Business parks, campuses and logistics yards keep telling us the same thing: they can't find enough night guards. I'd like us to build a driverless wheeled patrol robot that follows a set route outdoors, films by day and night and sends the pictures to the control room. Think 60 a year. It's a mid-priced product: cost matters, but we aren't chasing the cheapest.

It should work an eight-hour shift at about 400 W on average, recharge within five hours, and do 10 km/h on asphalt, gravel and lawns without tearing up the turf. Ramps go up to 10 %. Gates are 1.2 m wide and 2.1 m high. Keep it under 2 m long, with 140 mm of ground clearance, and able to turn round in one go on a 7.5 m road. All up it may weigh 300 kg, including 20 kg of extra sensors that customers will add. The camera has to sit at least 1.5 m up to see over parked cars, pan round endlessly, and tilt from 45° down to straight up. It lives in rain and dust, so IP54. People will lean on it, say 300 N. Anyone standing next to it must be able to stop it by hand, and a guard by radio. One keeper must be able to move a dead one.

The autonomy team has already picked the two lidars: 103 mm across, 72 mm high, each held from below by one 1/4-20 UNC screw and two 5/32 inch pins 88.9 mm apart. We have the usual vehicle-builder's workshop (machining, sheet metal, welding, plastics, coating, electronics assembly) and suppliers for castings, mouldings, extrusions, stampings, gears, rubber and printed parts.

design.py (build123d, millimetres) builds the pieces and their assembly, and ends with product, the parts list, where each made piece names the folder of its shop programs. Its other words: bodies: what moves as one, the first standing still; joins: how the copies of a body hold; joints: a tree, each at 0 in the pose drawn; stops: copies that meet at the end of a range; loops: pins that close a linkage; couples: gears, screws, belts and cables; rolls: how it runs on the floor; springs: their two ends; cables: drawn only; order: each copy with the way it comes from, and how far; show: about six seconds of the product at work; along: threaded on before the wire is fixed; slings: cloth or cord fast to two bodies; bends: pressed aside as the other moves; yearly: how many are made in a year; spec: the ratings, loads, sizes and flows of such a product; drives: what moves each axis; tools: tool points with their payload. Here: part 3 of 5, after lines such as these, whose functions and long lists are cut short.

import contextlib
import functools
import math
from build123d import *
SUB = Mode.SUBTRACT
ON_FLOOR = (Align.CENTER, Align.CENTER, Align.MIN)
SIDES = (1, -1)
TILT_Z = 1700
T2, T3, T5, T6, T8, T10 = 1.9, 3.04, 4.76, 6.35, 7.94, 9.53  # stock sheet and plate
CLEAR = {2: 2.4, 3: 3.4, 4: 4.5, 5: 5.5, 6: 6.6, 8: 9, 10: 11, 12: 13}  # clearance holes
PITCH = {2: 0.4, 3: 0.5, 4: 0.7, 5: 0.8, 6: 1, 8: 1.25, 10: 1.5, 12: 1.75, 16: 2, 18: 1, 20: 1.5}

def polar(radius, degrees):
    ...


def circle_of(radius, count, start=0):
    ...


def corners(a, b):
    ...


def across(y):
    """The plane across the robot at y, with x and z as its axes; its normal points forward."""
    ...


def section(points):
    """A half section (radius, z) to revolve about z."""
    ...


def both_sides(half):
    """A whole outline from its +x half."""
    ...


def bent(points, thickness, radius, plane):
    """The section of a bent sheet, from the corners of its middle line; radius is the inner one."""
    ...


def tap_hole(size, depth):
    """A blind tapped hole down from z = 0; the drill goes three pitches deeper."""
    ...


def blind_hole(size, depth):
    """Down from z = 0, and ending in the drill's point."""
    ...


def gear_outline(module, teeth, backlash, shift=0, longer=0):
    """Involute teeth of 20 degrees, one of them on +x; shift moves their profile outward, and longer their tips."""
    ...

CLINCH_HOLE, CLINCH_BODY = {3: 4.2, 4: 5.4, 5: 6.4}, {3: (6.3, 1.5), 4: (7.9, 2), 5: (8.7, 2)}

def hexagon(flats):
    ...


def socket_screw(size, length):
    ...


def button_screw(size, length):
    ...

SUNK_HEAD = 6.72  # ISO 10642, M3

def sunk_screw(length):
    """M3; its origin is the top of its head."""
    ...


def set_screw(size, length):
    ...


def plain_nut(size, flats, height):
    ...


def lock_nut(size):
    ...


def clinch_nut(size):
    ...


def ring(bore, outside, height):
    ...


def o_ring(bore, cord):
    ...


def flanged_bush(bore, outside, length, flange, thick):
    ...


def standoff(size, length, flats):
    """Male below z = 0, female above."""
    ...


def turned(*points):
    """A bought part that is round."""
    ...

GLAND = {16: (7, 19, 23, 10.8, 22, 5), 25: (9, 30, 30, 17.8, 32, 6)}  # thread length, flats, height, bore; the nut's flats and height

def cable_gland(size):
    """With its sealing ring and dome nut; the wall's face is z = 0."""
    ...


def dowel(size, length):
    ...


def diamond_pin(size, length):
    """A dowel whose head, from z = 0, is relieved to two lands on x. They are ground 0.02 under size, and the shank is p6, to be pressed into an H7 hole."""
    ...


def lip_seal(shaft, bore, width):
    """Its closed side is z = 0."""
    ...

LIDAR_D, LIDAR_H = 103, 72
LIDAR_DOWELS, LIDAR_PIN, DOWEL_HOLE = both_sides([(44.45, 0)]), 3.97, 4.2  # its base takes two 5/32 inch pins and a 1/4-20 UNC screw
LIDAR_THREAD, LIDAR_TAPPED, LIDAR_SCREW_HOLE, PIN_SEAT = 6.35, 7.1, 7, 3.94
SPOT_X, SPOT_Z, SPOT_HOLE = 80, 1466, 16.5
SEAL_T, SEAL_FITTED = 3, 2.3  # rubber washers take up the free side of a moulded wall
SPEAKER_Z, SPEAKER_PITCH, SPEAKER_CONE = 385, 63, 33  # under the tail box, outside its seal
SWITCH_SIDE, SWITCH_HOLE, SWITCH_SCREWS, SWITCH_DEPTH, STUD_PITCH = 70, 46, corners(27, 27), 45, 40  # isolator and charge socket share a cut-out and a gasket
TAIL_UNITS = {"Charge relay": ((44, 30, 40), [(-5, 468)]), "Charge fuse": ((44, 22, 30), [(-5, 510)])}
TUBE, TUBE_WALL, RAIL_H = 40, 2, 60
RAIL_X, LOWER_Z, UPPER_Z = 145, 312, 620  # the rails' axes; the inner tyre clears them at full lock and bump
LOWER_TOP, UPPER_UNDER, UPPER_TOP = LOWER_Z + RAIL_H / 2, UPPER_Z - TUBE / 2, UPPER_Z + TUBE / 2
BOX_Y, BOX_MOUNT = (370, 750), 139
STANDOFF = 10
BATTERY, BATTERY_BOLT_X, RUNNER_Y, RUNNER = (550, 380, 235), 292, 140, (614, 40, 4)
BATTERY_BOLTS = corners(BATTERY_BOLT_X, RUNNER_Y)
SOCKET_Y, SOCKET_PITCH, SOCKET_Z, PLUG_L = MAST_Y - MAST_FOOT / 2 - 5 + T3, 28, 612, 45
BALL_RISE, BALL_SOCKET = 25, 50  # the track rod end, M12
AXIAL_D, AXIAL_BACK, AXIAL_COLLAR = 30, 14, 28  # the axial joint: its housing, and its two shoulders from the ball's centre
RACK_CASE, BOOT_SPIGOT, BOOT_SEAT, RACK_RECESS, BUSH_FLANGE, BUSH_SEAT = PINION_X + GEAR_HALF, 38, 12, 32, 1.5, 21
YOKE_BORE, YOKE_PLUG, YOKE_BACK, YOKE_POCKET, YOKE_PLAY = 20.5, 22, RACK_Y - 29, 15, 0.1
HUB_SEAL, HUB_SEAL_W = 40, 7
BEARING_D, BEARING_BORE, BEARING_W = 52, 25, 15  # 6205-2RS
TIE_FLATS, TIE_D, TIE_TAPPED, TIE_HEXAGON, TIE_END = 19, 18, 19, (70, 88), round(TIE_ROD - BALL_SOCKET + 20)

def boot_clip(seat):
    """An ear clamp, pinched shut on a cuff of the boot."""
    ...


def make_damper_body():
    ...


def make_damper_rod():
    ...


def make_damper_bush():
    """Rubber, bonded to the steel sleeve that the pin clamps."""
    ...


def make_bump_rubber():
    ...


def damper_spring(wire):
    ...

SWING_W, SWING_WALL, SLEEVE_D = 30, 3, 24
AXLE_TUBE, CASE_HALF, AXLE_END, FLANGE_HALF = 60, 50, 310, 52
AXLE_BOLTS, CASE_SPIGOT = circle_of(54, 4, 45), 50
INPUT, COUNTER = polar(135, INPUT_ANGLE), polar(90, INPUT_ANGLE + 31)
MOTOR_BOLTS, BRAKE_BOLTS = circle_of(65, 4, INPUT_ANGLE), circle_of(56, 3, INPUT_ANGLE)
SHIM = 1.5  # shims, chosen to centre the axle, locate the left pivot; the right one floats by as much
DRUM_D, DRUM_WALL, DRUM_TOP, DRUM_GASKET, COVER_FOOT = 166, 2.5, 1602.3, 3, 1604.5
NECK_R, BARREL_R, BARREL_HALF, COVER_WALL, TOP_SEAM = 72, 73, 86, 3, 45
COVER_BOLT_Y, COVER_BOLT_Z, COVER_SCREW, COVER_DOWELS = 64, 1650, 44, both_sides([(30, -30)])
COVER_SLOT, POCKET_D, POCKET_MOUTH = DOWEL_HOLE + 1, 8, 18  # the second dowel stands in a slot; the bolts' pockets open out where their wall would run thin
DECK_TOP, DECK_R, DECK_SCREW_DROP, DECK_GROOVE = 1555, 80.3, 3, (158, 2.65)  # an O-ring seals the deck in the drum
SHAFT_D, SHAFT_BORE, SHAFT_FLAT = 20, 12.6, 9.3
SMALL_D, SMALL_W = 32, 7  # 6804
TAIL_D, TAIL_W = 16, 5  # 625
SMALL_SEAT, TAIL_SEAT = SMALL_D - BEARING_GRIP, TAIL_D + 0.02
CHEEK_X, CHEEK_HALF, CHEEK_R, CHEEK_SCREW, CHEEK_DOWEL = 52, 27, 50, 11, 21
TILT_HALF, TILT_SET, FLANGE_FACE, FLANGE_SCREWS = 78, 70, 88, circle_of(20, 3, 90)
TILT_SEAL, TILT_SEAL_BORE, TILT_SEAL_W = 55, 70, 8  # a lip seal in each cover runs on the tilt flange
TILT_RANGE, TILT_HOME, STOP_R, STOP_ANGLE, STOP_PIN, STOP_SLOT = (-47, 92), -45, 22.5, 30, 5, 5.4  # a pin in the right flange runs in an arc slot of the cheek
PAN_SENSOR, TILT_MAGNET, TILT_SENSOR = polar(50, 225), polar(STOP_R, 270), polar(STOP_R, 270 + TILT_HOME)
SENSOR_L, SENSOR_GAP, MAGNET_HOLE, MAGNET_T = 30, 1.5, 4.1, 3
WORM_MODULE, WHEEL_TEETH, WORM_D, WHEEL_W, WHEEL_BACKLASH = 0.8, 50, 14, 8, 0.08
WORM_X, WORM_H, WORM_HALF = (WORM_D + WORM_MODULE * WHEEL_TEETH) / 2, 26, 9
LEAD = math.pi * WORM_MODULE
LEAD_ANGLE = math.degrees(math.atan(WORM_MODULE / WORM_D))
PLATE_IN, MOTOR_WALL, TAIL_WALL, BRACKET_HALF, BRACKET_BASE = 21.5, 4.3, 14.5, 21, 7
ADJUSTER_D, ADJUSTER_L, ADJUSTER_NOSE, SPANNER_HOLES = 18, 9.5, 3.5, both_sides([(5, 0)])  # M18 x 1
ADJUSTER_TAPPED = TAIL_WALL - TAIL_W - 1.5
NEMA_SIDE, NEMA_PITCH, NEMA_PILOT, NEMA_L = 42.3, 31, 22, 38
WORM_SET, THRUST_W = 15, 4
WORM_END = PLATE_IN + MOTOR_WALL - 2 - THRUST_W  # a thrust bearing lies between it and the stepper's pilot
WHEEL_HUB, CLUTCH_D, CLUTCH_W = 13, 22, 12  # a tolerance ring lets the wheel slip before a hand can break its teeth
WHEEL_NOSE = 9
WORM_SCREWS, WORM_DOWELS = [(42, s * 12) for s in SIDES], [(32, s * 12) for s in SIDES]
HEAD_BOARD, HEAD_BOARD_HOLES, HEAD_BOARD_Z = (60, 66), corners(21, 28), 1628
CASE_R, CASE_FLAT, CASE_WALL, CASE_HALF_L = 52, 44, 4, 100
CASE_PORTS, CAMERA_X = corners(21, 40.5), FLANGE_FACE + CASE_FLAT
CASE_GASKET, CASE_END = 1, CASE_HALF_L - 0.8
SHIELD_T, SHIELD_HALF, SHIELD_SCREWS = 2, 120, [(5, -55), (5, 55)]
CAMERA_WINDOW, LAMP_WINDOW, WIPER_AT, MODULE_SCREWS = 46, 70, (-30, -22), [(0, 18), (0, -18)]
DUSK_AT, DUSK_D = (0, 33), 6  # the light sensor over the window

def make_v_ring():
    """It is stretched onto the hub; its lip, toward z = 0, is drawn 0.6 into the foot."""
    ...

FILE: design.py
def make_cheek():
    """Its origin is the tilt axis on its inner face; x is the robot's y and z points outward. Foot and bearing seat are cut in one set-up."""
    foot, (low, high), play = DECK_TOP - TILT_Z, TILT_RANGE, math.degrees((STOP_SLOT - STOP_PIN) / 2 / STOP_R)
    with BuildPart() as cheek:
        with BuildSketch():
            Circle(CHEEK_R)
            Rectangle(2 * CHEEK_HALF, -foot, align=(Align.CENTER, Align.MAX))
            Circle(14.5, mode=SUB)
            for places, size in ((WORM_SCREWS, CLEAR[4]), ([*WORM_DOWELS, *COVER_DOWELS, (0, COVER_SCREW)], 4), ([(x, y + HEAD_BOARD_Z - TILT_Z) for x, y in HEAD_BOARD_HOLES], 3), ([TILT_SENSOR], CLEAR[5])):
                with Locations(*places):
                    Circle(size / 2, mode=SUB)
            with BuildLine(mode=Mode.PRIVATE):
                sweep_of_pin = CenterArc((0, 0), STOP_R, STOP_ANGLE + low + play, high - low - 2 * play)
            SlotArc(sweep_of_pin, STOP_SLOT, mode=SUB)
        extrude(amount=T10)
        with Locations((0, 0, T10)):
            Hole(SMALL_SEAT / 2, SMALL_W)
        for place, hole in ((CHEEK_SCREW, tap_hole(4, 10)), (CHEEK_DOWEL, blind_hole(4, 8))):
            with Locations(*[Pos(s * place, foot, T10 / 2) * Rot(90, 0, 0) for s in SIDES]):
                add(hole, mode=SUB)
    return cheek.part


def make_worm_bracket():
    """A U with the stepper's pilot and the tail bearing's seat bored in line; the adjuster behind the seat takes the worm's thrust. Its origin is the wheel's axis."""
    start, end, top = -PLATE_IN - TAIL_WALL, PLATE_IN + MOTOR_WALL, WORM_H + BRACKET_HALF
    with BuildPart() as bracket:
        with BuildSketch(Plane.YZ.offset(WORM_X)):
            Polygon((start, 0), (end, 0), (end, top), (PLATE_IN, top), (PLATE_IN, BRACKET_BASE), (-PLATE_IN, BRACKET_BASE), (-PLATE_IN, top), (start, top), align=None)
        extrude(amount=BRACKET_HALF, both=True)
        Hole(PLATE_IN - 0.5)
        with Locations(*WORM_SCREWS, *WORM_DOWELS):
            Hole(2)
        with Locations(across(end) * Pos(WORM_X, WORM_H)):
            Hole(NEMA_PILOT / 2 + 0.02, MOTOR_WALL)
            Hole(TAIL_SEAT / 2, end - start)
            with GridLocations(NEMA_PITCH, NEMA_PITCH, 2, 2):
                Hole(CLEAR[3] / 2, end - start)  # through both walls, so that the key reaches the screws
        with Locations(across(start) * Pos(WORM_X, WORM_H)):
            Hole(ADJUSTER_D / 2 - 0.5, TAIL_WALL - TAIL_W)
            Hole(ADJUSTER_D / 2, ADJUSTER_TAPPED)
    return bracket.part


def make_worm_adjuster():
    """Its nose bears on the tail bearing's outer ring. It is turned in until the worm has no end play, whatever the stack's length, and set in thread-locker."""
    r, nose = ADJUSTER_D / 2, TAIL_D / 2 - 0.2
    with BuildPart() as adjuster:
        revolve(section([(0, 1.5), (nose - 1.3, 1.5), (nose - 1.3, 0), (nose, 0), (nose, ADJUSTER_NOSE), (r - 0.6, ADJUSTER_NOSE), (r, ADJUSTER_NOSE + 0.6), (r, ADJUSTER_L), (0, ADJUSTER_L)]), Axis.Z)
        with Locations(*[(x, y, ADJUSTER_L) for x, y in SPANNER_HOLES]):
            add(blind_hole(3, 4), mode=SUB)
    return adjuster.part


def make_worm():
    """Right-handed, one start; the stepper's shaft enters at +z."""
    tip, root, slope = WORM_D / 2 + WORM_MODULE, WORM_D / 2 - 1.25 * WORM_MODULE, math.tan(math.radians(20))
    width = lambda r: LEAD / 4 + (r - WORM_D / 2) * slope
    end = -PLATE_IN - TAIL_W - 0.5
    with BuildPart() as groove:
        with BuildLine():
            Helix(LEAD, LEAD, WORM_D / 2)
        sweep(section([(root, -width(root)), (tip + 0.3, -width(tip + 0.3)), (tip + 0.3, width(tip + 0.3)), (root, width(root))]), is_frenet=True)
    with BuildPart() as worm:
        revolve(section([(0, end), (2.2, end), (2.5, end + 0.3), (2.5, -PLATE_IN), (3.4, -PLATE_IN), (3.4, -WORM_HALF), (tip, -WORM_HALF), (tip, WORM_HALF), (5.6, WORM_HALF), (5.6, WORM_END), (2.5, WORM_END), (2.5, 1), (0, -0.5)]), Axis.Z)
        for turn in range(-5, 4 + 1):
            add(Pos(0, 0, turn * LEAD) * groove.part, mode=SUB)
        with Locations(Plane.YZ.offset(5) * Pos(0, WORM_SET)):
            Hole(1.5, 5)
    return worm.part


def make_worm_wheel():
    """The middle of its teeth is z = 0; they are throated round the worm, and relieved toward their ends."""
    pitch_r, bore, seat, floor = WORM_MODULE * WHEEL_TEETH / 2, SHAFT_D / 2 + 0.02, CLUTCH_D / 2, WHEEL_HUB - CLUTCH_W - 0.5
    sections = []
    for z in (WHEEL_W * k / 4 for k in range(-2, 3)):
        rise = WORM_D / 2 - math.sqrt(WORM_D ** 2 / 4 - z * z)
        teeth = gear_outline(WORM_MODULE, WHEEL_TEETH, WHEEL_BACKLASH + 0.02 * z * z, rise, min(rise, WORM_MODULE))
        sections.append(Pos(0, 0, z) * Rot(0, 0, math.degrees(z * math.tan(math.radians(LEAD_ANGLE)) / pitch_r)) * teeth.face())
    with BuildPart() as wheel:
        loft(sections, ruled=True)
        revolve(section([(0, -WHEEL_NOSE), (11.75, -WHEEL_NOSE), (11.75, 0), (15, 0), (15, WHEEL_HUB), (0, WHEEL_HUB)]), Axis.Z)
        revolve(section([(0, -WHEEL_NOSE), (bore + 0.5, -WHEEL_NOSE), (bore, 0.5 - WHEEL_NOSE), (bore, floor), (seat, floor), (seat, WHEEL_HUB - 0.5), (seat + 0.5, WHEEL_HUB), (0, WHEEL_HUB)]), Axis.Z, mode=SUB)
    return wheel.part


def make_stepper():
    """NEMA 17: the flange is z = 0, the shaft points to +z."""
    with BuildPart() as motor:
        with BuildSketch() as outline:
            Rectangle(NEMA_SIDE, NEMA_SIDE)
            chamfer(outline.vertices(), 4)
        extrude(amount=-NEMA_L)
        Cylinder(NEMA_PILOT / 2, 2, align=ON_FLOOR)
        revolve(section([(0, 2), (2.55, 2), (2.55, -6), (11.2, -6), (11.2, -27), (0, -27)]), Axis.Z, mode=SUB)
        with GridLocations(NEMA_PITCH, NEMA_PITCH, 2, 2):
            Hole(1.5, 4.5)
    return motor.part


def make_stepper_rotor():
    with BuildPart() as rotor:
        revolve(section([(0, 24), (2.49, 24), (2.49, -6.1), (11, -6.1), (11, -26.9), (0, -26.9)]), Axis.Z)
        with Locations((2, 0, 9)):
            Box(2, 6, 15, align=(Align.MIN, Align.CENTER, Align.MIN), mode=SUB)
    return rotor.part


TILT_FLATS, TILT_PORT, PORT_D = (-TILT_SET, TILT_SET), -15, 11
TILT_COLLAR, COLLAR_D, COLLAR_W = CHEEK_X - WORM_H - WHEEL_HUB, 26, 4  # the wheel is pressed up to it, and a spacer fills the way to the left bearing


def make_tilt_shaft():
    r, bore = SHAFT_D / 2, SHAFT_BORE / 2
    with BuildPart() as shaft:
        revolve(section([(bore, -TILT_HALF), (r - 0.5, -TILT_HALF), (r, 0.5 - TILT_HALF), (r, TILT_COLLAR - COLLAR_W), (COLLAR_D / 2, TILT_COLLAR - COLLAR_W), (COLLAR_D / 2, TILT_COLLAR), (r, TILT_COLLAR),
                         (r, TILT_HALF - 0.5), (r - 0.5, TILT_HALF), (bore, TILT_HALF)]), Axis.Z)
        with Locations(*[(-SHAFT_FLAT, 0, z) for z in TILT_FLATS]):
            Box(2, 10, 6.35, align=(Align.MAX, Align.CENTER, Align.CENTER), mode=SUB)
        with Locations(Plane.XZ.offset(r) * Pos(0, TILT_PORT)):
            Hole(PORT_D / 2, r)  # the cameras' leads enter here
    return shaft.part


def make_tilt_spacer():
    return ring(SHAFT_D + 0.5, 23.5, WORM_H - WHEEL_NOSE + T10 - SMALL_W)


def make_tilt_flange():
    r, nose, rim = SHAFT_D / 2 + 0.01, CHEEK_X + T10, TILT_SEAL / 2
    with BuildPart() as flange:
        revolve(section([(r + 0.4, nose), (11.75, nose), (11.75, nose + 1.5), (15, nose + 1.5), (15, TILT_HALF), (rim, TILT_HALF), (rim, FLANGE_FACE - 1), (rim - 0.6, FLANGE_FACE), (6.5, FLANGE_FACE), (6.5, TILT_HALF + 1), (r, TILT_HALF + 1), (r, nose + 0.4)]), Axis.Z)
        for places, size in ((FLANGE_SCREWS, 4), ([TILT_MAGNET], MAGNET_HOLE), ([polar(STOP_R, STOP_ANGLE)], STOP_PIN - 0.03)):
            with Locations(*[(x, y, FLANGE_FACE) for x, y in places]):
                Hole(size / 2, FLANGE_FACE - TILT_HALF)
        with Locations(Plane.XZ.offset(-12) * Pos(0, TILT_SET)):
            Hole(2, 5)
    return flange.part


def make_head_cover():
    """One half of the T; the other is the same piece, turned."""
    foot, cheek = COVER_FOOT, Plane.YZ.offset(CHEEK_X + T10) * Pos(0, TILT_Z)
    with BuildPart() as outside:
        revolve(section([(0, foot), (DRUM_D / 2, foot), (DRUM_D / 2, foot + 2), (NECK_R, foot + 14), (NECK_R, TILT_Z), (0, TILT_Z)]), Axis.Z)
        revolve(Pos(0, 0, TILT_Z) * Rot(0, 90, 0) * section([(0, -10), (BARREL_R, -10), (BARREL_R, BARREL_HALF - 5), (BARREL_R - 5, BARREL_HALF), (0, BARREL_HALF)]), Axis((0, 0, TILT_Z), (1, 0, 0)))
        split(bisect_by=Plane.YZ)
    with BuildPart() as room:
        revolve(section([(0, foot - 1), (DRUM_D / 2 - 3, foot - 1), (DRUM_D / 2 - 3, foot), (NECK_R - COVER_WALL, foot + 12), (NECK_R - COVER_WALL, TILT_Z), (0, TILT_Z)]), Axis.Z)
        with Locations(Plane.YZ.offset(-10) * Pos(0, TILT_Z)):
            Cylinder(BARREL_R - COVER_WALL, BARREL_HALF - COVER_WALL + 10, align=ON_FLOOR)
        with Locations(*[Plane.YZ.offset(-20) * Pos(s * COVER_BOLT_Y, COVER_BOLT_Z) for s in SIDES]):
            Cylinder(6.5, 90, align=ON_FLOOR, mode=SUB)
        with Locations(cheek), Locations((0, COVER_SCREW), *COVER_DOWELS):
            Cylinder(6.5, 30, align=ON_FLOOR, mode=SUB)
        with Locations(Plane.YZ.offset(BARREL_HALF - TILT_SEAL_W - 2.5) * Pos(0, TILT_Z)):
            Cylinder(TILT_SEAL_BORE / 2 + 4, 30, align=ON_FLOOR, mode=SUB)
    with BuildPart() as cover:
        add(outside.part)
        add(room.part, mode=SUB)
        with Locations(Plane.YZ.offset(BARREL_HALF)):
            with Locations((0, TILT_Z)):
                Hole(TILT_SEAL_BORE / 2 - 0.1, TILT_SEAL_W)
                Hole(TILT_SEAL_BORE / 2 - 4, TILT_SEAL_W + 3)
            with Locations((0, TILT_Z + COVER_SCREW)):
                CounterBoreHole(CLEAR[4] / 2, 4, 7, 30)
        with BuildSketch(cheek):  # the dowels centre the seal on the bearing
            with Locations(COVER_DOWELS[0]):
                Circle(DOWEL_HOLE / 2)
            with Locations(COVER_DOWELS[1]):
                SlotOverall(COVER_SLOT, DOWEL_HOLE)
        extrude(amount=8, both=True, mode=SUB)
        for y, size in ((-COVER_BOLT_Y, CLEAR[4]), (COVER_BOLT_Y, 5)):  # a screw's hole in front, an insert's behind
            with Locations(Plane.YZ.offset(50) * Pos(y, COVER_BOLT_Z)):
                CounterBoreHole(size / 2, POCKET_D / 2, 42, 51)
        with BuildSketch(Plane.YZ.offset(POCKET_MOUTH)):
            with Locations(*both_sides([(COVER_BOLT_Y + POCKET_D / 2, COVER_BOLT_Z)])):
                Rectangle(POCKET_D, POCKET_D)
        extrude(amount=POCKET_MOUTH, mode=SUB)
        with BuildSketch(Plane.YZ):  # the seam shows as a groove
            with Locations((0, TILT_Z)):
                Circle(BARREL_R + 2)
                Circle(BARREL_R - 2, mode=SUB)
                Rectangle(200, 100, align=(Align.CENTER, Align.MAX), mode=SUB)
            with Locations(*[(s * (NECK_R + 1), TILT_Z) for s in SIDES]):
                Rectangle(4, TILT_Z - foot - 16, align=(Align.CENTER, Align.MAX))
        extrude(amount=1.5, mode=SUB)
        with BuildSketch(Plane.YZ.offset(-1) * Pos(0, TILT_Z)):  # a fine seam runs along the barrel's top, in front and behind
            with PolarLocations(BARREL_R, 2, TOP_SEAM, 2 * (180 - 2 * TOP_SEAM)):
                Rectangle(1.6, 1.5)
        extrude(amount=BARREL_HALF, mode=SUB)
    return cover.part


def case_outline(inset=0):
    with BuildSketch() as outline:
        Circle(CASE_R - inset)
        Rectangle(2 * (CASE_FLAT - inset), 2 * CASE_R, mode=Mode.INTERSECT)
    return outline.sketch


def case_section():
    with BuildSketch() as wall:
        add(case_outline())
        add(case_outline(CASE_WALL), mode=SUB)
        with Locations(*CASE_PORTS):
            Circle(4.5)
    return wall.sketch


def make_case_gasket():
    with BuildPart() as gasket:
        extrude(case_section(), CASE_GASKET)
        with Locations(*CASE_PORTS):
            Hole(CLEAR[3] / 2)
    return gasket.part


def make_camera_case():
    """An extruded tube along z; its -x side bolts to the tilt flange."""
    with BuildPart() as case:
        extrude(case_section(), CASE_END, both=True)
        with Locations(Pos(0, 0, CASE_END), Pos(0, 0, -CASE_END) * Rot(180, 0, 0)), Locations(*CASE_PORTS):
            add(tap_hole(3, 9), mode=SUB)
        with Locations(Plane.ZY.offset(CASE_FLAT)):
            Hole(6.5, CASE_WALL + 1)
            with Locations(*FLANGE_SCREWS):
                Hole(CLEAR[4] / 2, CASE_WALL + 1)
        with Locations(Plane.ZY.offset(-CASE_FLAT)):
            with Locations(*FLANGE_SCREWS):
                Hole(4.5, CASE_WALL + 1)  # for the driver; the sunshield covers them
            with Locations(*[(z, y) for y, z in SHIELD_SCREWS]):
                Hole(1.5, CASE_WALL + 1)
    return case.part


def make_sunshield():
    gap = CASE_R + 2
    with BuildPart() as shield:
        with BuildSketch():
            with BuildLine():
                height = lambda r, x: (x, math.sqrt(r * r - x * x))
                outer = ThreePointArc(height(gap + SHIELD_T, CASE_FLAT + SHIELD_T), (0, gap + SHIELD_T), height(gap + SHIELD_T, 1 - CASE_FLAT))
                inner = ThreePointArc(height(gap, CASE_FLAT), (0, gap), height(gap, 2.5 - CASE_FLAT))
                Line(outer @ 1, inner @ 1)
                Polyline(inner @ 0, (CASE_FLAT, -28), (CASE_FLAT + SHIELD_T, -28), outer @ 0)
            make_face()
        extrude(amount=SHIELD_HALF, both=True)
        with Locations(*[Plane.YZ.offset(CASE_FLAT) * Pos(*screw) for screw in SHIELD_SCREWS]):
            Hole(CLEAR[3] / 2, SHIELD_T + 1)
    return shield.part


def case_cap(holes, sunk=True):
    with BuildPart() as cap:
        with BuildSketch():
            add(case_outline())
            for places, size in ((CASE_PORTS, CLEAR[3]), *holes):
                with Locations(*places):
                    Circle(size / 2, mode=SUB)
        extrude(amount=T5)
        if sunk:
            with Locations(*[(x, y, T5) for x, y in CASE_PORTS]):
                CounterSinkHole(CLEAR[3] / 2, SUNK_HEAD / 2, T5, 90)
    return cap.part


WIPER_SCREWS = [(WIPER_AT[0], WIPER_AT[1] + s * 5) for s in SIDES]


def make_camera_bezel():
    return case_cap([([(0, 0)], CAMERA_WINDOW), ([DUSK_AT], DUSK_D), ([WIPER_AT], CLEAR[3]), (WIPER_SCREWS, CLEAR[2])])


def make_lamp_bezel():
    return case_cap([([(0, 0)], LAMP_WINDOW)])


def make_case_back():
    return case_cap([(MODULE_SCREWS, CLEAR[4])], sunk=False)


def make_zoom_camera():
    """A camera block on its sled; its back is z = 0."""
    with BuildPart() as camera:
        Box(50, 54, 110, align=ON_FLOOR)
        revolve(section([(0, 110), (20, 110), (20, 150), (23, 150), (23, 196), (19, 196), (17, 190), (0, 193)]), Axis.Z)
        with Locations(*MODULE_SCREWS):
            Hole(2, 10)
    return camera.part


def make_infrared_lamp():
    with BuildPart() as lamp:
        revolve(section([(0, 0), (25, 0), (25, 12), (14, 12), (14, 150), (34, 165), (34, 190), (0, 190)]), Axis.Z)
        with Locations((0, 0, 190), *[(x, y, 190) for x, y in circle_of(22, 6, 30)]):
            Cone(10, 7, 7, align=ON_FLOOR)
        with Locations(*MODULE_SCREWS):
            Hole(2, 10)
    return lamp.part


def make_wiper_motor():
    with BuildPart() as motor:
        with Locations((0, 0, -16)):
            Box(12, 15, 32)
        Hole(1.55, 6)
        with Locations((0, 5), (0, -5)):
            Hole(1, 5)
    return motor.part


BLADE_R, BLADE_L, BLADE_PIN, LEAF_Z, LEAF_T = 37, 47, T5 + 3.9, T5 + 6.1, 0.4


def make_wiper_arm():
    """A hub, and a leaf spring whose saddle takes the blade by its middle."""
    with BuildPart() as arm:
        with Locations((0, 0, T5 + 2.5)):
            Cylinder(3.5, 4, align=ON_FLOOR)
        with Locations((0, 0, LEAF_Z)):
            Box(BLADE_R + 2, 5, LEAF_T, align=(Align.MIN, Align.CENTER, Align.MIN))
        with Locations(*[(BLADE_R, s * (2.5 - LEAF_T / 2), LEAF_Z) for s in SIDES]):
            Box(4, LEAF_T, 3.3, align=(Align.CENTER, Align.CENTER, Align.MAX))
        with Locations(across(0) * Pos(BLADE_R, BLADE_PIN)):
            Cylinder(0.6, 5)
        Hole(1.46)
    return arm.part


def make_wiper_blade():
    """It rocks on the arm's pin; its lip is drawn 0.3 into the glass."""
    with BuildPart() as blade:
        with BuildSketch(Plane.YZ.offset(BLADE_R)):
            Polygon(*both_sides([(0.3, T5 - 0.3), (1.2, T5 + 2.5)]), align=None)
        extrude(amount=BLADE_L / 2, both=True)
        with Locations((BLADE_R, 0, T5 + 2.5)):
            Box(6, 2.4, 2.8, align=ON_FLOOR)
        with Locations(across(0) * Pos(BLADE_R, BLADE_PIN)):
            Hole(0.62)
    return blade.part


BOX, BOX_T, BOX_RIM, BOX_BEND, BOX_POST = (460, 300, 70), 2.28, 18, 2.5, 6
BOX_WALL = BOX[2] - T6
BOX_Z = UPPER_TOP + 1.5 + 20  # on rivet nuts and rubber mounts
BOX_GLANDS, GLAND_Z = (-100, -40, 25, 100, 62), 36

CONTROL_GLANDS, POWER_GLANDS = {1: {0: 16, 1: 25, 2: 25}, -1: {0: 25, 1: 16, 3: 16}}, {1: {0: 25, 2: 25, 3: 25, 4: 16}, -1: {1: 16, 2: 25, 3: 16}}  # their threads, by side and row
GASKET, LID_SPACER, SPACER_D = 6, 4, 8
LID_SCREWS = [(s * (BOX[0] / 2 + 10), t * (BOX[1] / 2 + 10)) for s in (-1, 0, 1) for t in (-1, 0, 1) if s or t]
ANTENNAS = [(0, 90), (110, 90)]
# A fan under each lid draws about 30 m3/h through one filter, and drives it over the units and out through another: 10 W/K, so 73 W and 100 W warm the air by 7 and 10 K
FAN_AT, EXIT_AT, FAN_SIDE, FAN_T, FAN_PITCH, FAN_BORE, FILTER_T = (110, -10), (-110, 55), 92, 20, 82.5, 88, 10
FAN_SCREWS = corners(FAN_PITCH / 2, FAN_PITCH / 2)
MAIN_BOARD, MAIN_BOARD_AT, MAIN_BOARD_HOLES = (100, 70), (-150, -95), corners(45, 30)
MAIN_PLUGS = {"supply": (-25, 28), "lamps": (25, 28), "front sonars": (25, -28), "rear sonars": (0, -28), "computer": (-25, -28)}
BOARD_T, BOARD_LIFT, PLUG_H = 1.6, 8, 7
# name: (length, width, height), places in its box
CONTROL_UNITS = {"Computer": ((170, 110, 52), [(-115, 75)]), "Ethernet switch": ((130, 60, 30), [(100, 100)]), "Branch fuses": ((130, 50, 45), [(100, -50)]), "Router": ((90, 60, 26), [(-30, -100)]),
                 "Satellite receiver": ((60, 50, 22), [(-140, -25)]), "CAN bridge": ((64, 36, 24), [(110, -112)])}
POWER_UNITS = {"Traction controller": ((140, 90, 48), [(95, 88)]), "Steering drive": ((84, 90, 40), [(-130, 88)]), "Converter 24 V": ((90, 56, 26), [(75, -50)]), "Converter 12 V": ((90, 40, 26), [(-50, -50)]),
               "Safety relay": ((64, 40, 45), [(140, 12)]), "Radio stop": ((60, 40, 26), [(20, 12)]), "Rail terminals": ((50, 70, 45), [(-150, -15)]), "Contactor": ((50, 46, 52), [(-110, -105), (5, -105)]),
               "Fuse holder": ((70, 30, 45), [(130, -105)])}
# RJ45 sockets: the way that they face, and their x in the box
JACK, JACK_Z, JACK_OUT = (11.7, 8, 14), 15, 20
JACKS = {"Computer": (-1, {"router": -65, "switch": -45}), "Router": (1, {"router": -65}), "Branch fuses": (1, {"head": 60, "nose lidar": 76, "mast lidar": 92}),
         "Ethernet switch": (-1, {"switch": 44, "head": 60, "nose lidar": 76, "mast lidar": 92, "ball camera": 124, "right spot camera": 140, "left spot camera": 156})}


def unit_screws(units):
    return [(x + s * (size[0] / 2 + 6), y) for size, places in units.values() for x, y in places for s in SIDES]


CONTROL_NUTS = {4: unit_screws(CONTROL_UNITS), 3: [(MAIN_BOARD_AT[0] + x, MAIN_BOARD_AT[1] + y) for x, y in MAIN_BOARD_HOLES]}
POWER_NUTS = {4: unit_screws(POWER_UNITS)}


def equipment_box(nuts, glands):
    """A folded tub; posts are welded into its corners, and a rim onto its walls."""
    length, width, _ = BOX
    channel = lambda half: both_sides([(half - BOX_T / 2, BOX_WALL), (half - BOX_T / 2, BOX_T / 2)])
    with BuildPart() as box:
        extrude(bent(channel(length / 2), BOX_T, BOX_BEND, Plane.XZ), width / 2 - BOX_POST, both=True)
        extrude(bent(channel(width / 2), BOX_T, BOX_BEND, Plane.YZ), length / 2 - BOX_POST, both=True)
        with Locations(*corners(RAIL_X, BOX_MOUNT)):
            Hole(CLEAR[6] / 2, 5)
        for size, places in nuts.items():
            with Locations(*places):
                Hole(CLINCH_HOLE[size] / 2, 5)
        for s, sizes in glands.items():
            for row, size in sizes.items():
                with Locations(Plane.YZ.offset(s * length / 2) * Pos(BOX_GLANDS[row], GLAND_Z)):
                    Cylinder(size / 2 + 0.1, 10, mode=SUB)
    return box.part


def make_control_box():
    return equipment_box(CONTROL_NUTS, CONTROL_GLANDS)


def make_power_box():
    return equipment_box(POWER_NUTS, POWER_GLANDS)


def make_box_post():
    with BuildPart() as post:
        Box(BOX_POST, BOX_POST, BOX_WALL, align=ON_FLOOR)
    return post.part


def lid_outline(hole, opening=True):
    with BuildSketch() as outline:
        RectangleRounded(BOX[0] + 2 * BOX_RIM, BOX[1] + 2 * BOX_RIM, 10)
        with Locations(*LID_SCREWS):
            Circle(hole / 2, mode=SUB)
        if opening:
            RectangleRounded(BOX[0] - 2 * BOX_POST, BOX[1] - 2 * BOX_POST, 4, mode=SUB)
    return outline.sketch


def make_box_rim():
    with BuildPart() as rim:
        extrude(lid_outline(4), T6)
    return rim.part


def make_lid_gasket():
    with BuildPart() as gasket:
        extrude(lid_outline(SPACER_D - 0.3), GASKET)
    return gasket.part


def make_box_lid():
    with BuildPart() as lid:
        extrude(lid_outline(CLEAR[4], opening=False), T3)
        with Locations(*ANTENNAS):
            Hole(SPOT_HOLE / 2)
        with Locations(FAN_AT, EXIT_AT):
            Hole(FAN_BORE / 2)
            with Locations(*FAN_SCREWS):
                Hole(CLEAR[4] / 2)
    return lid.part


def make_fan():
    """Its struts are z = 0; the blades are not drawn"""
    with BuildPart() as fan:
        with BuildSketch():
            RectangleRounded(FAN_SIDE, FAN_SIDE, 4)
            Circle(FAN_BORE / 2, mode=SUB)
            with Locations(*FAN_SCREWS):
                Circle(2.15, mode=SUB)
        extrude(amount=FAN_T)
        Cylinder(18.5, FAN_T - 2, align=ON_FLOOR)
        Box(4, FAN_BORE + 1, 3, align=ON_FLOOR)
        Box(FAN_BORE + 1, 4, 3, align=ON_FLOOR)
    return fan.part


def make_air_filter():
    """A slotted guard; the mat that it holds against the lid is not drawn"""
    with BuildPart() as guard:
        with BuildSketch():
            RectangleRounded(FAN_SIDE + 8, FAN_SIDE + 8, 6)
            with Locations(*FAN_SCREWS):
                Circle(CLEAR[4] / 2, mode=SUB)
        extrude(amount=FILTER_T)
        Cylinder(FAN_BORE / 2, FILTER_T - 2, align=ON_FLOOR, mode=SUB)
        with GridLocations(0, 7, 1, 11):
            Box(68, 5, 2 * FILTER_T, mode=SUB)
    return guard.part


def make_network_plug():
    """RJ45 with its latch and boot; the socket's face is z = 0."""
    width, height, depth = JACK
    with BuildPart() as plug:
        with Locations((0, 0, -depth)):
            Box(width, height, depth + 8, align=ON_FLOOR)
        Cylinder(3.8, JACK_OUT, align=ON_FLOOR)
        with BuildSketch(Plane.YZ):
            Polygon((height / 2, 1 - depth), (height / 2 + 1.8, -3), (height / 2 + 1.2, -3), (height / 2 + 1.2, 6), (height / 2 + 0.6, 6), (height / 2 + 0.6, -6), (height / 2, -10), align=None)
        extrude(amount=1.6, both=True)
    return plug.part


def boxed_unit(name):
    """A bought unit with two ears, cooling ribs, and its network sockets."""
    (length, width, height), ((middle, _), *_) = {**CONTROL_UNITS, **POWER_UNITS, **TAIL_UNITS}[name]
    side, jacks = JACKS.get(name, (1, {}))
    with BuildPart() as unit:
        Box(length + 24, min(width, 30), 3, align=ON_FLOOR)
        Box(length, width, height, align=ON_FLOOR)
        with Locations((0, 0, height)), GridLocations(0, 10, 1, int(width // 10) - 1):
            Box(length - 10, 4, 6, mode=SUB)
        with GridLocations(length + 12, 0, 2, 1):
            Hole(CLEAR[4] / 2)
        for x in jacks.values():
            with Locations(Plane((x - middle, side * width / 2, JACK_Z), x_dir=(-side, 0, 0), z_dir=(0, side, 0))):
                Box(JACK[0] + 0.2, JACK[1] + 0.2, 2 * JACK[2], mode=SUB)
                Box(3.6, JACK[1] / 2 + 1.3, 2 * JACK[2], align=(Align.CENTER, Align.MIN, Align.CENTER), mode=SUB)
                with Locations((0, 0, -2.9)):
                    Box(3.6, JACK[1] / 2 + 2, JACK[2] - 2.9, align=(Align.CENTER, Align.MIN, Align.MAX), mode=SUB)
    return unit.part


def circuit_board(size, holes):
    with BuildPart() as board:
        with BuildSketch():
            Rectangle(*size)
            with Locations(*holes):
                Circle(1.6, mode=SUB)
        extrude(amount=BOARD_T)
    return board.part


def make_vehicle_board():
    return circuit_board(MAIN_BOARD, MAIN_BOARD_HOLES)


def make_head_board():
    return circuit_board(HEAD_BOARD, HEAD_BOARD_HOLES)


def make_battery():
    """On two runners, with a handle at each end and its two-pole plug on the left."""
    length, width, height = BATTERY
    with BuildPart() as battery:
        with Locations((0, 0, RUNNER[2])):
            Box(length, width, height, align=ON_FLOOR)
        fillet(battery.edges().filter_by(Axis.Z), 10)
        with BuildSketch():
            with GridLocations(0, 2 * RUNNER_Y, 1, 2):
                RectangleRounded(*RUNNER[:2], 10)
        extrude(amount=RUNNER[2])
        with BuildSketch(Plane.XY.offset(height / 2)):
            with GridLocations(length, 0, 2, 1):
                RectangleRounded(110, 140, 22)
                RectangleRounded(86, 116, 10, mode=SUB)
        extrude(amount=6, both=True)
        with Locations((length / 2 + 10, 60, height - 50)):
            Box(24, 56, 36)
        with Locations(*BATTERY_BOLTS):
            Hole(CLEAR[8] / 2)
    return battery.part


def make_lidar_base():
    """Base and cap of the 16-beam lidar, with the pillar between them."""
    r = LIDAR_D / 2
    with BuildPart() as base:
        revolve(section([(0, 0), (r - 1, 0), (r, 1), (r, 19), (r - 5, 19), (r - 5, 57), (r, 57), (r, LIDAR_H - 3), (r - 3, LIDAR_H), (0, LIDAR_H)]), Axis.Z)
        Hole(LIDAR_THREAD / 2, LIDAR_TAPPED)
        with Locations(*LIDAR_DOWELS):
            Hole(2, 6)
    return base.part


def lidar_screw(length):
    """1/4-20 UNC, with a socket head."""
    with BuildPart() as screw:
        revolve(section([(0, -length), (2.7, -length), (LIDAR_THREAD / 2, 0.5 - length), (LIDAR_THREAD / 2, 0), (4.75, 0), (4.75, LIDAR_THREAD), (0, LIDAR_THREAD)]), Axis.Z)
        extrude(Pos(0, 0, LIDAR_THREAD) * hexagon(4.76), -3.2, mode=SUB)
    return screw.part


def make_head_socket():
    """M12, 12 poles; its seat is z = 0."""
    with BuildPart() as socket:
        revolve(section([(0, -9), (8, -9), (8, 0), (6, 0), (6, 14), (0, 14)]), Axis.Z)
        extrude(hexagon(19), 4)
    return socket.part


def make_ball_camera():
    with BuildPart() as camera:
        revolve(section([(0, -12), (10, -12), (10, 0), (34, 0), (34, 8), (0, 8)]), Axis.Z)
        with Locations((0, 0, 8)):
            Sphere(33, arc_size1=0, align=ON_FLOOR)
        extrude(ball_visor_outline(), 30, mode=SUB)
    return camera.part


def ball_visor_outline():
    with BuildSketch(Plane.XY.offset(16)) as outline:
        with Locations((0, -4)):
            SlotOverall(54, 30)
    return outline.sketch


def make_ball_visor():
    with BuildPart() as visor:
        with Locations((0, 0, 8)):
            Sphere(33.5, arc_size1=0, align=ON_FLOOR)
        extrude(ball_visor_outline(), 30, mode=Mode.INTERSECT)
    return visor.part


def make_speaker():
    """Its flange's front is z = 0."""
    with BuildPart() as speaker:
        with BuildSketch():
            RectangleRounded(78, 78, 7)
            with GridLocations(SPEAKER_PITCH, SPEAKER_PITCH, 2, 2):
                Circle(2.1, mode=SUB)
        extrude(amount=-2)
        revolve(section([(0, -2), (36, -2), (20, -22), (25, -22), (25, -36), (0, -36)]), Axis.Z)
        revolve(section([(0, 0), (SPEAKER_CONE, 0), (10, -14), (0, -10)]), Axis.Z, mode=SUB)
    return speaker.part


STUD_L, LUG_T, LUG_REACH, LUG_L = 16, 1.5, 14, 18


def make_isolator():
    """It is screwed behind the panel by its face, z = 0; its four studs point to the rear of its body."""
    with BuildPart() as switch:
        with BuildSketch():
            RectangleRounded(SWITCH_SIDE, SWITCH_SIDE, 6)
        extrude(amount=-SWITCH_DEPTH)
        with Locations(*SWITCH_SCREWS):
            Hole(2, 10)
        Cylinder(SWITCH_HOLE / 2 - 0.5, 8, align=ON_FLOOR)
        Box(42, 10, 24, align=ON_FLOOR)
        with Locations((0, 0, -SWITCH_DEPTH - STUD_L)), GridLocations(STUD_PITCH, STUD_PITCH, 2, 2):
            Cylinder(4, STUD_L, align=ON_FLOOR)
    return switch.part


def make_cable_lug():
    """Its barrel stands beside the stud, at +x."""
    with BuildPart() as lug:
        with BuildSketch():
            Circle(8)
            Rectangle(LUG_REACH, 6, align=(Align.MIN, Align.CENTER))
            Circle(4.2, mode=SUB)
        extrude(amount=LUG_T)
        with Locations((LUG_REACH, 0)):
            Cylinder(3.25, LUG_L, align=ON_FLOOR)
    return lug.part


def make_charge_socket():
    """The back of its flange is z = 0."""
    with BuildPart() as socket:
        with BuildSketch():
            RectangleRounded(SWITCH_SIDE, SWITCH_SIDE, 6)
            with Locations(*SWITCH_SCREWS):
                Circle(CLEAR[4] / 2, mode=SUB)
        extrude(amount=4)
        revolve(section([(0, -SWITCH_DEPTH), (SWITCH_HOLE / 2 - 0.5, -SWITCH_DEPTH), (SWITCH_HOLE / 2 - 0.5, 0), (26, 0), (26, 20), (23, 23), (0, 23)]), Axis.Z)
    return socket.part


def make_cable_clamp():
    """Its adhesive base is z = 0; cables run along y."""
    with BuildPart() as clamp:
        with BuildSketch(Plane.XZ):
            with Locations((0, 8)):
                RectangleRounded(39, 16, 2)
                RectangleRounded(36, 13, 0.8, mode=SUB)
            with Locations((18.75, 12)):
                Rectangle(1.5, 1, mode=SUB)
        extrude(amount=6, both=True)
    return clamp.part


ARM_CABLES = {1: (15, 7), -1: (5, 5)}  # motor and its feedback on the left arm, brake and its switch on the right


def cable_tie(upper, lower):
    """Drawn tight round a trailing arm and two cables of these diameters beside it; the arm runs along z, and y is up."""
    side, top = SWING_W / 2, TUBE / 2
    with BuildPart() as tie:
        with BuildSketch():
            bundle = Polygon((-side, -top), (side, -top), (side + upper, -(upper + lower) / 2), (side + upper, (upper + lower) / 2), (side, top), (-side, top), align=None)
            offset(amount=1.3)
            add(bundle, mode=SUB)
        extrude(amount=2.4, both=True)
        with Locations((0, top + 2.8)):
            Box(8, 5.6, 7.9)
    return tie.part


# ---- The list of pieces
PIECES, SHAPES = {}, {}
STEEL, ALU, SHEET_ALU = "mild steel S235", "aluminium 6061-T6", "aluminium 5052-H32"
BLACK, WHITE, IVORY, ZINC = "black paint", "#f4f4f2 paint", "#e2dfd2 paint", "zinc steel"


def folder_of(name):
    return name.lower().replace(" ", "_")


def made(material, finish, *names):
    for name in names:
        PIECES[name] = {"folder": folder_of(name), "material": material, "finish": finish}
        SHAPES[name] = globals()["make_" + folder_of(name)]


def bought(name, sold_as, material=None, finish=None, grams=None, shape=None, **more):
    facts = {"material": material, "finish": finish, "grams": grams, **more}
    PIECES[name] = {"bought": sold_as, **{key: value for key, value in facts.items() if value}}
    SHAPES[name] = shape or globals()["make_" + folder_of(name)]
    return name


def thread(size, start, end, at=(0, 0), male=False, pitch=None):
    return {"male": male, "d": size, "pitch": pitch or PITCH[size], "from": [*at, start], "to": [*at, end]}


def screw(size, length):
    return bought(f"Socket screw M{size}x{length}", f"ISO4762 M{size}x{length}", shape=lambda: socket_screw(size, length))


def button(size, length):
    return bought(f"Button screw M{size}x{length}", f"ISO7380 M{size}x{length}", finish="stainless steel", shape=lambda: button_screw(size, length))


def sunk(length):
    return bought(f"Countersunk screw M3x{length}", f"ISO10642 M3x{length}", shape=lambda: sunk_screw(length))


def clinch(size):
    return bought(f"Clinch nut M{size}", f"CLINCH M{size}", shape=lambda: clinch_nut(size))


def grub(size, length):
    return bought(f"Set screw M{size}x{length}", f"ISO4026 M{size}x{length}", shape=lambda: set_screw(size, length))


def nyloc(size):
    return bought(f"Lock nut M{size}", f"ISO10511 M{size}", shape=lambda: lock_nut(size))


made(STEEL, BLACK, "Lower rail", "Upper rail", "Post", "Cross tube", "Strut", "Crush sleeve", "Bulkhead", "Damper tower", "Pivot lug", "Nose carrier", "Tail carrier", "Lidar shelf", "Mast seat", "Socket plate", "Sensor post", "Bay floor", "Bay wall", "Bay door",
     "Door stiffener", "Tow eye", "Trailing arm", "Arm gusset", "Arm sleeve", "Axle tube", "Axle flange", "Damper block", "Bearing housing")
made("structural steel S355", BLACK, "Left knuckle", "Right knuckle", "Spindle")
made("steel C45", ZINC, "Long pin", "Fork pin", "Short pin", "Kingpin", "Tie rod", "Hub spacer")
made("steel C45", "blackened steel", "Front hub", "Rear hub")
made("alloy steel 42CrMo4", "blackened steel", "Half shaft", "Rack", "Pinion")  # from bar that is sold quenched and tempered
made(ALU, BLACK, "Wishbone", "Upright", "Steering housing")
made(ALU, "aluminium", "Skirt pillar", "Mast foot", "Mast tube", "Mast plate", "Head post", "Post sleeve", "Mast shelf", "Lidar seat", "Pin bar", "Pan hub", "Pan spacer", "Pan deck", "Cheek", "Worm bracket", "Tilt spacer", "Tilt flange", "Box post", "Box rim")
made(ALU, IVORY, "Head foot", "Drum", "Camera bezel", "Lamp bezel", "Case back")
made("aluminium 6063-T6", IVORY, "Camera case", "Sunshield")
made("stainless steel 303", "stainless steel", "Pan post", "Tilt shaft")
made("brass C360", "brass", "Worm adjuster")
PIECES["Worm adjuster"]["threads"] = [thread(ADJUSTER_D, ADJUSTER_NOSE, ADJUSTER_L, male=True)]
PIECES["Worm bracket"]["threads"] = [{"male": False, "d": ADJUSTER_D, "pitch": PITCH[ADJUSTER_D], "from": [WORM_X, -PLATE_IN - TAIL_WALL, WORM_H], "to": [WORM_X, ADJUSTER_TAPPED - PLATE_IN - TAIL_WALL, WORM_H]}]
made("acetal (POM)", "black plastic", "Rack yoke", "Battery slide")
made(SHEET_ALU, WHITE, "Nose panel", "Tail panel")
made(SHEET_ALU, "aluminium", "Control box", "Power box", "Box lid")
made("ASA", "#f4f4f2 plastic", "Front shell", "Rear shell", "Left skirt", "Right skirt")
made("ABS", "black plastic", "Front liner", "Rear liner")
made("ABS", "light grey plastic", "Front bow", "Middle bow", "Edge bow", "Joint bow", "Rear bow", "Left nose block", "Right nose block")
made("PA6", WHITE, "Mast fairing", "Mast collar")
made("PA12", WHITE, "Lidar hood")
made("PA12", IVORY, "Head cover")
made("PA12", "dark grey plastic", "Tail box")
made("foam", "black foam", "Lid gasket", "Lead plug", "Collar seal", "Lidar pad")
made("foam", "light grey foam", "Drum gasket", "Roof gasket")
made("rubber EPDM", "light grey rubber", "Case gasket", "Tail gasket", "Switch gasket")
made("FR4", "green", "Vehicle board", "Head board")

WHEEL = "turf wheel 20x8-10, tubeless tyre on a 10x7 steel rim, 4 x 100"
bought("Tyre", WHEEL, "rubber", "black rubber", 5600)
bought("Rim", WHEEL, STEEL, BLACK, 3900)
bought("Wheel stud", "ISO4017 M12x30")
bought("Wheel nut", "serrated flange nut M12, class 8, zinc plated, DIN 6923", ZINC, ZINC, 22.3, threads=[thread(12, 0, 12)])
bought("Jam nut", "ISO4035 M12", shape=lambda: plain_nut(12, 18, 6))
bought("Sensor nut", "ISO4035 M5x0.5", shape=lambda: plain_nut(5, 8, 2.5))
bought("Hub washer", "heavy washer DIN 6340 M16, 17 x 35 x 5, hardened", "steel C45", "blackened steel", 29, lambda: ring(17, 35, 5))
bought("Washer M12", "ISO7089 M12", shape=lambda: ring(13, 24, 2.5))
bought("Washer M10", "ISO7089 M10", shape=lambda: ring(10.5, 20, 2))
bought("Pin washer", "heavy washer DIN 7349 M8, 8.4 x 21 x 4", "steel C45", ZINC, 9, lambda: ring(8.4, 21, 4))
bought("Large washer", "large or penny washer ISO7093 M6, 18 x 1.6, zinc steel", ZINC, ZINC, 2.8, lambda: ring(6.4, 18, 1.6))
bought("Shim", "shim ring DIN 988, 12 x 18 x 1.5", "spring steel", "bright steel", 1.6, lambda: ring(12.1, 18, SHIM))
bought("Dowel", "ISO2338 4x12", shape=lambda: dowel(4, 12))
bought("Diamond pin", "diamond locating dowel pin 4 p6 x 12, straight, 3.98 over the lands of its head, hardened and ground", "stainless steel 420", "ground steel", 1, lambda: diamond_pin(4, 12))
bought("Stop pin", "hardened dowel pin 5 m6 x 32, steel, ISO 8734", "hardened steel, 60 HRC", "ground steel", 4.9, lambda: dowel(STOP_PIN, 32))
for label, inches, length in (("Lidar pin", "5/8", 15.9), ("Long lidar pin", "1 1/4", 31.75)):
    bought(label, f"dowel pin 5/32 x {inches} inch, stainless", "stainless steel 303", "stainless steel", round(length / 10, 1), functools.partial(dowel, LIDAR_PIN, length))
for label, inches, length in (("Nose lidar screw", "5/8", 15.9), ("Mast lidar screw", "1 1/8", 28.6)):
    bought(label, f"socket cap screw 1/4-20 UNC x {inches} inch, stainless", "stainless steel 304", "stainless steel", round(3 + length / 5), functools.partial(lidar_screw, length), threads=[thread(LIDAR_THREAD, 0, -length, male=True, pitch=1.27)])
bought("Lid spacer", "round spacer M4 x 4, bore 4.3, outside 8, aluminium", "aluminium", "aluminium", 0.4, lambda: ring(4.3, SPACER_D, LID_SPACER))
bought("Deck O-ring", "O-ring 155 x 2, nbr, stretched 2 % into its groove", "rubber", "black rubber", 2, lambda: o_ring(DECK_GROOVE[0], 2))
bought("Pan seal", "V-ring V-55A for shafts of 53 to 58, fitted width 9, nbr", "rubber", "black rubber", 6, make_v_ring)
bought("Tilt seal", "rotary shaft seal 55 x 70 x 8, one light lip, greased, nbr", "rubber", "black rubber", 20, lambda: lip_seal(TILT_SEAL, TILT_SEAL_BORE, TILT_SEAL_W))
bought("Insert M6", "INSERT M6x10", shape=lambda: turned((3, 0), (3.5, 0), (3.5, -10), (3, -10)))
bought("Insert M4", "INSERT M4x6", shape=lambda: turned((2, 0), (2.5, 0), (2.5, -6), (2, -6)))
bought("Rivet nut", "blind rivet nut M6, flat head, sheet 0.5-3, steel", ZINC, ZINC, 4.3, lambda: turned((3.6, 1.5), (6.5, 1.5), (6.5, 0), (4.5, 0), (4.5, -14), (3, -14), (3, -7.5), (3.6, -7.5)), threads=[thread(6, -7.5, -14)])
bought("Rubber mount", "rubber buffer mount 20 x 20 M6, stud 18 mm and tapped hole", "rubber", "black rubber", 22, lambda: turned((0, -18), (3, -18), (3, 0), (10, 0), (10, 20), (3, 20), (3, 13), (0, 13)), threads=[thread(6, 0, -18, male=True), thread(6, 20, 13)])
for size, cables in ((16, "4.5 to 10 mm"), (25, "9 to 17 mm or a multi-hole insert")):
    sold_as, (length, *_, flats, height) = f"nylon IP68 gland M{size} x 1.5 with seal, dome nut and locknut, for {cables}", GLAND[size]
    bought(f"Cable gland M{size}", sold_as, "PA6", "light grey plastic", round(size ** 3 / 800), functools.partial(cable_gland, size), threads=[thread(size, 0, -length, male=True, pitch=1.5)])
    bought(f"Gland nut M{size}", sold_as, "PA6", "light grey plastic", size // 8, functools.partial(plain_nut, size, flats, height), threads=[thread(size, 0, height, pitch=1.5)])
for size, length, flats, label in ((5, STANDOFF, 8, "Panel standoff"), (3, BOARD_LIFT, 5.5, "Board standoff")):
    bought(label, f"hexagon standoff M{size} x {length}, male-female, brass", "brass", "brass", size - 1.5, functools.partial(standoff, size, length, flats), threads=[thread(size, 0, -6, male=True), thread(size, length, length - 6.5)])
for size, pitch, flats, height in ((16, 1, 19, 2.5), (20, 1.5, 24, 3), (22, 1.5, 27, 3)):
    bought(f"Panel nut M{size}", f"thin panel nut M{size}x{pitch}, hexagon {flats}, {height} thick, brass", "brass", "nickel", size // 4 - 1, functools.partial(plain_nut, size, flats, height), threads=[thread(size, 0, height, pitch=pitch)])
for label, sizes, grams in (("Pivot bush", (12, 14, 15, 20, 1), 1.1), ("Kingpin bush", (16, 18, 17, 24, 1), 1.6), ("Rack bush", (20, 23, 21.5, 30, BUSH_FLANGE), 3.8)):
    bought(label, "flanged plain bush {} x {} x {}, flange {}, plastic".format(*sizes), "filled pa6 with solid lubricant", "dark grey plastic", grams, functools.partial(flanged_bush, *sizes))
for number, bore, inner, outer, outside, width in ((6205, 25, 33.6, 35.4, 52, 15), (6804, 20, 23.8, 24.3, 32, 7), (625, 5, 8.5, 8.9, 16, 5)):
    bought(f"Bearing {number} inner ring", f"BEARING {number}", shape=functools.partial(ring, bore, inner, width))
    bought(f"Bearing {number} outer ring", f"BEARING {number}", shape=functools.partial(ring, outer, outside, width))
for label, bore in (("Thrust bearing shaft ring", 5), ("Thrust bearing housing ring", 5.2)):
    bought(label, "miniature thrust ball bearing F5-12M, 5 x 12 x 4", "bearing steel 100Cr6", "ground steel", 1.1, functools.partial(ring, bore, 12, THRUST_W / 2))
bought("Tolerance ring", "tolerance ring 20 x 22 x 12, slips at 8 N m", "stainless spring steel 301", "stainless steel", 1.3, lambda: ring(SHAFT_D - 0.04, CLUTCH_D + 0.04, CLUTCH_W))
bought("Cable bush", "cable bush 9 x 11 x 5, nylon", "PA6", "white plastic", 0.2, lambda: ring(9, PORT_D - 0.1, 5))
bought("Rail plug", "ribbed plug with a flat 3 mm head for tube 60 x 40 x 2, polyethylene", "HDPE", "black plastic", 12)
bought("Cable clamp", "self-adhesive flat cable clamp 39 x 12 x 16, nylon", "PA6", "black plastic", 2)
for label, sizes in (("Motor cable tie", ARM_CABLES[1]), ("Brake cable tie", ARM_CABLES[-1])):
    bought(label, "cable tie 4.8 x 250, nylon", "PA6", "black plastic", 1.5, functools.partial(cable_tie, *sizes), flexible=True)
for size, outside in ((16, 24), (20, 30), (22, 32)):
    bought(f"Sealing washer M{size}", f"rubber washer {size} x {outside} x {SEAL_T}, epdm", "rubber", "black rubber", 1, functools.partial(ring, size + 0.2, outside, SEAL_T))
bought("Key", "parallel key DIN6885 A 8 x 7 x 32, steel C45", "steel C45", "bright steel", 13)
bought("Circlip", "bore circlip DIN 472 52 x 2, groove 55 x 2.15", "spring steel", "blackened spring steel", 9, flexible=True)
bought("Shaft seal", "rotary shaft seal 40 x 52 x 7, nbr", "rubber", "black rubber", 14, lambda: lip_seal(HUB_SEAL, BEARING_D, HUB_SEAL_W))
bought("Hub cap", "hub grease cap 52, pressed steel", STEEL, BLACK, 45)
AXIAL_JOINT, ROD_END = "axial steering ball joint, ball 20, M12 at both ends, forged", "track rod end, ball 22, M12 stud and socket, forged, sealed and greased"
bought("Inner ball socket", AXIAL_JOINT, "steel C45", "blackened steel", 85, threads=[thread(12, -AXIAL_BACK, -AXIAL_BACK - 14, male=True)])
bought("Inner ball stud", AXIAL_JOINT, "alloy steel 42CrMo4", "blackened steel", 65, threads=[thread(12, AXIAL_COLLAR, AXIAL_COLLAR + 16, male=True)])
bought("Outer ball stud", ROD_END, "alloy steel 42CrMo4", ZINC, 85, threads=[thread(12, -BALL_RISE, -2 * BALL_RISE - 1, male=True)])
bought("Outer ball socket", ROD_END, "steel C45", ZINC, 130, threads=[{"male": False, "d": 12, "pitch": 1.75, "from": [BALL_SOCKET, 0, 0], "to": [BALL_SOCKET - 28, 0, 0]}])
bought("Rack boot", "steering rack bellows, cuffs 38 and 18, folds from 45 to 145 long", "rubber", "black rubber", 40, flexible=True)
for label, seat in (("Large boot clip", BOOT_SPIGOT), ("Small boot clip", TIE_D)):
    bought(label, f"ear clamp {seat + 2} x 7, stainless", "stainless steel 304", "stainless steel", seat / 8, functools.partial(boot_clip, seat), flexible=True)
bought("Yoke plug", "screw plug M22 x 1.5 x 10 with hexagon socket", ZINC, ZINC, 24, threads=[thread(YOKE_PLUG, 0, -10, male=True, pitch=1.5)])
bought("Yoke spring", "compression spring 1.8 x 12, 25 N/mm, free length 21", "spring steel", "bright steel", 4, lambda: ring(8.4, 12, YOKE_POCKET + YOKE_PLAY))
DAMPER_PARTS = ("damper body", "damper rod", "damper spring", "damper bush", "bump rubber")
for end, wire, rate, free in (("Front", 5.5, 8.3, 184), ("Rear", 6, 11.8, 183)):  # as the robot stands, they carry 350 N and 480 N
    coil_over = f"coil-over damper with a rubber-bushed eye and a bump rubber, 237 between eyes, stroke 80, spring {rate} N/mm, free length {free}"
    for label, *facts in zip(DAMPER_PARTS, (STEEL, "steel C45", "spring steel", "rubber", "rubber"), (BLACK, "chrome", BLACK, "black rubber", "black rubber"), (850, 340, round(8.8 * wire ** 2), 50, 8),
                             (make_damper_body, make_damper_rod, functools.partial(damper_spring, wire), make_damper_bush, make_bump_rubber)):
        bought(f"{end} {label}", coil_over, *facts)
STEERING_GEAR = "servo gear motor 48 V 400 W with absolute encoder and planetary gearbox 50:1"
bought("Steering gearbox", STEERING_GEAR, "aluminium", "#a9b2b0 paint", 2100)
bought("Steering output", STEERING_GEAR, "steel C45", "bright steel", 1000)
bought("Steering servo", STEERING_GEAR, "aluminium", "#a9b2b0 paint", 1000)
bought("Steering rotor", STEERING_GEAR, "steel C45", "bright steel", 400)
REDUCER = "differential reducer 28:1, two stages in oil, 400 N m"
bought("Gear case", REDUCER, "aluminium A380", BLACK, 4800, threads=[thread(8, s * CASE_HALF, s * (CASE_HALF - 16), bolt) for bolt in AXLE_BOLTS for s in SIDES]
       + [thread(8, CASE_HALF, CASE_HALF - 16, (INPUT[0] + x, INPUT[1] + y)) for x, y in MOTOR_BOLTS] + [thread(6, -CASE_HALF, 16 - CASE_HALF, (INPUT[0] + x, INPUT[1] + y)) for x, y in BRAKE_BOLTS])
for label, grams in (("Differential cage", 3000), ("Side gear", 300), ("Countershaft", 1500), ("Input shaft", 350)):
    bought(label, REDUCER, "case-hardening steel 16MnCr5", "bright steel", grams)
MOTOR = "brushless motor 48 V 1.5 kW 3000 rpm, Hall sensors, encoder 1024 lines"
bought("Motor housing", MOTOR, "aluminium A380", BLACK, 1900)
bought("Motor stator", MOTOR, "laminated steel", "copper", 3600)
bought("Motor rotor", MOTOR, "steel C45", "bright steel", 2300)
BRAKE = "spring-applied brake 14 N m, 24 V, enclosed to IP65, with a hand release that springs back, its removable handle and its two-channel safety switch, bore 20, 128 x 57.4, flange"
bought("Brake body", BRAKE, STEEL, ZINC, 3300)
bought("Brake lever", BRAKE, STEEL, ZINC, 110)
bought("Brake switch", BRAKE, "PA6", "yellow plastic", 25)
bought("Brake disc", BRAKE, "steel hub, aluminium disc with linings", "black linings", 255)
WORM_GEARS = "matched worm gear set, module 0.8, 50:1, 27 between centres: hardened and ground worm, throated bronze wheel, greased for life"
bought("Worm", WORM_GEARS, "case-hardening steel 16MnCr5", "ground steel", 26, threads=[{"male": False, "d": 3, "pitch": 0.5, "from": [5.6, 0, WORM_SET], "to": [2, 0, WORM_SET]}])
bought("Worm wheel", WORM_GEARS, "phosphor bronze", "bronze", 95)
STEPPER = "two-phase hybrid stepping motor, 42 mm flange, 38 long, 0.4 N m, 1.2 A"
bought("Stepper", STEPPER, "laminated steel", BLACK, 230, threads=[thread(3, 0, -4.5, hole) for hole in corners(NEMA_PITCH / 2, NEMA_PITCH / 2)])
bought("Stepper rotor", STEPPER, "stainless steel 303", "ground steel", 50)
bought("Magnet", "MAGNET 4x3", shape=lambda: turned((0, 0), (2, 0), (2, MAGNET_T), (0, MAGNET_T)))
bought("Home sensor", "reed proximity sensor M5 x 0.5, 30 long, two leads", "stainless steel 303", "stainless steel", 4, lambda: turned((0, 0), (2.5, 0), (2.5, SENSOR_L), (0, SENSOR_L)), threads=[thread(5, 0, SENSOR_L, male=True, pitch=0.5)])
SLIP_RING = "capsule slip ring 12.5 mm, 12 ways of 2 A: two 24 V supplies, their returns, CAN and Ethernet"
bought("Slip ring stator", SLIP_RING, "PA6", "black plastic", 8, lambda: turned((0, -18), (6.25, -18), (6.25, 0), (9, 0), (9, 2), (3.05, 2), (3.05, -2), (5.05, -2), (5.05, -15), (0, -15)))
bought("Slip ring rotor", SLIP_RING, "brass", "brass", 4, lambda: turned((0, -14.9), (5, -14.9), (5, -2.1), (3, -2.1), (3, 6), (0, 6)))
bought("Head socket", "panel socket M12, 12 poles, keyed, IP67, M16 x 1.5 stem", "brass", "nickel", 18, threads=[thread(16, 0, -9, male=True, pitch=1.5), thread(12, 4, 14, male=True, pitch=1)])
bought("Head plug", "straight cable plug M12, 12 poles, keyed, screened, IP67", "brass", "nickel", 45, lambda: turned((6, 0), (10, 0), (10, 40), (6, 55), (0, 55), (0, 11), (6, 11)), threads=[thread(12, 0, 11, pitch=1)])
bought("Cable socket", "panel socket M12, 4 to 12 poles, keyed, IP67, M16 x 1 stem", "brass", "nickel", 18, make_head_socket, threads=[thread(16, 0, -9, male=True, pitch=1), thread(12, 4, 14, male=True, pitch=1)])
bought("Cable plug", "moulded cable plug M12, 4 to 12 poles, keyed, IP67", "PA6", "black plastic", 14, lambda: turned((6, 0), (7.25, 0), (7.25, PLUG_L - 11), (5, PLUG_L), (0, PLUG_L), (0, 11), (6, 11)), threads=[thread(12, 0, 11, pitch=1)])
bought("Lidar grommet", "split cable grommet 6 x 17 x 5, epdm", "rubber", "black rubber", 1, lambda: ring(6, 17, 5))
bought("Network plug", "plug RJ45 with latch and boot", "PC", "blue plastic", 3)
bought("Light sensor", "daylight sensor 6 mm, potted, two leads", "PC", "black plastic", 1, lambda: turned((0, -4), (DUSK_D / 2 - 0.05, -4), (DUSK_D / 2 - 0.05, T5), (1.5, T5 + 1), (0, T5 + 1)))
WIPER = "camera wiper gear motor 12 V, 0.2 N m, sweeps 90 degrees and parks itself, sealed and knurled shaft"
bought("Wiper motor", WIPER, "brass", "brass", 14, threads=[thread(2, 0, -5, (0, 5 * s)) for s in SIDES])
bought("Wiper shaft", WIPER, "stainless steel 303", "stainless steel", 1, lambda: turned((0, -5.9), (1.5, -5.9), (1.5, T5 + 6.5), (0, T5 + 6.5)))
WIPER_ARM = "camera wiper 60: rubber blade pivoted at its middle on a leaf spring, which is bent 3.5 further than it sits and presses with 1.5 N"
bought("Wiper arm", WIPER_ARM, "stainless spring steel 301", "blackened steel", 2, flexible=True)
bought("Wiper blade", WIPER_ARM, "rubber", "black rubber", 0.3)
bought("Zoom camera", "zoom camera block 30x, 12 V 6 W, Ethernet", "aluminium", BLACK, 480, threads=[thread(4, 0, 10, hole) for hole in MODULE_SCREWS])
bought("Infrared lamp", "infrared illuminator, 7 LEDs, 12 V 12 W", "aluminium", "#4d6878 paint", 420, threads=[thread(4, 0, 10, hole) for hole in MODULE_SCREWS])
bought("Camera window", "glass disc 46", "glass", "#77727e glass", 20, lambda: turned((0, 0), (CAMERA_WINDOW / 2 - 0.1, 0), (CAMERA_WINDOW / 2 - 0.1, T5), (0, T5)))
bought("Lamp window", "glass disc 70", "glass", "clear", 45, lambda: turned((0, 0), (LAMP_WINDOW / 2 - 0.1, 0), (LAMP_WINDOW / 2 - 0.1, T5), (0, T5)))
LIDAR = "lidar, 16 beams, 103 x 72, 12 V 8 W"
bought("Lidar base", LIDAR, "aluminium", "aluminium", 780, threads=[thread(LIDAR_THREAD, 0, LIDAR_TAPPED, pitch=1.27)])
bought("Lidar window", LIDAR, "PC", "#16402f plastic", 50, lambda: turned((LIDAR_D / 2 - 5, 19), (LIDAR_D / 2 - 0.5, 19), (LIDAR_D / 2 - 0.5, 57), (LIDAR_D / 2 - 5, 57)))
BALL_CAMERA = "ball camera 68 with infrared visor, 4 W over Ethernet, M20 stem"
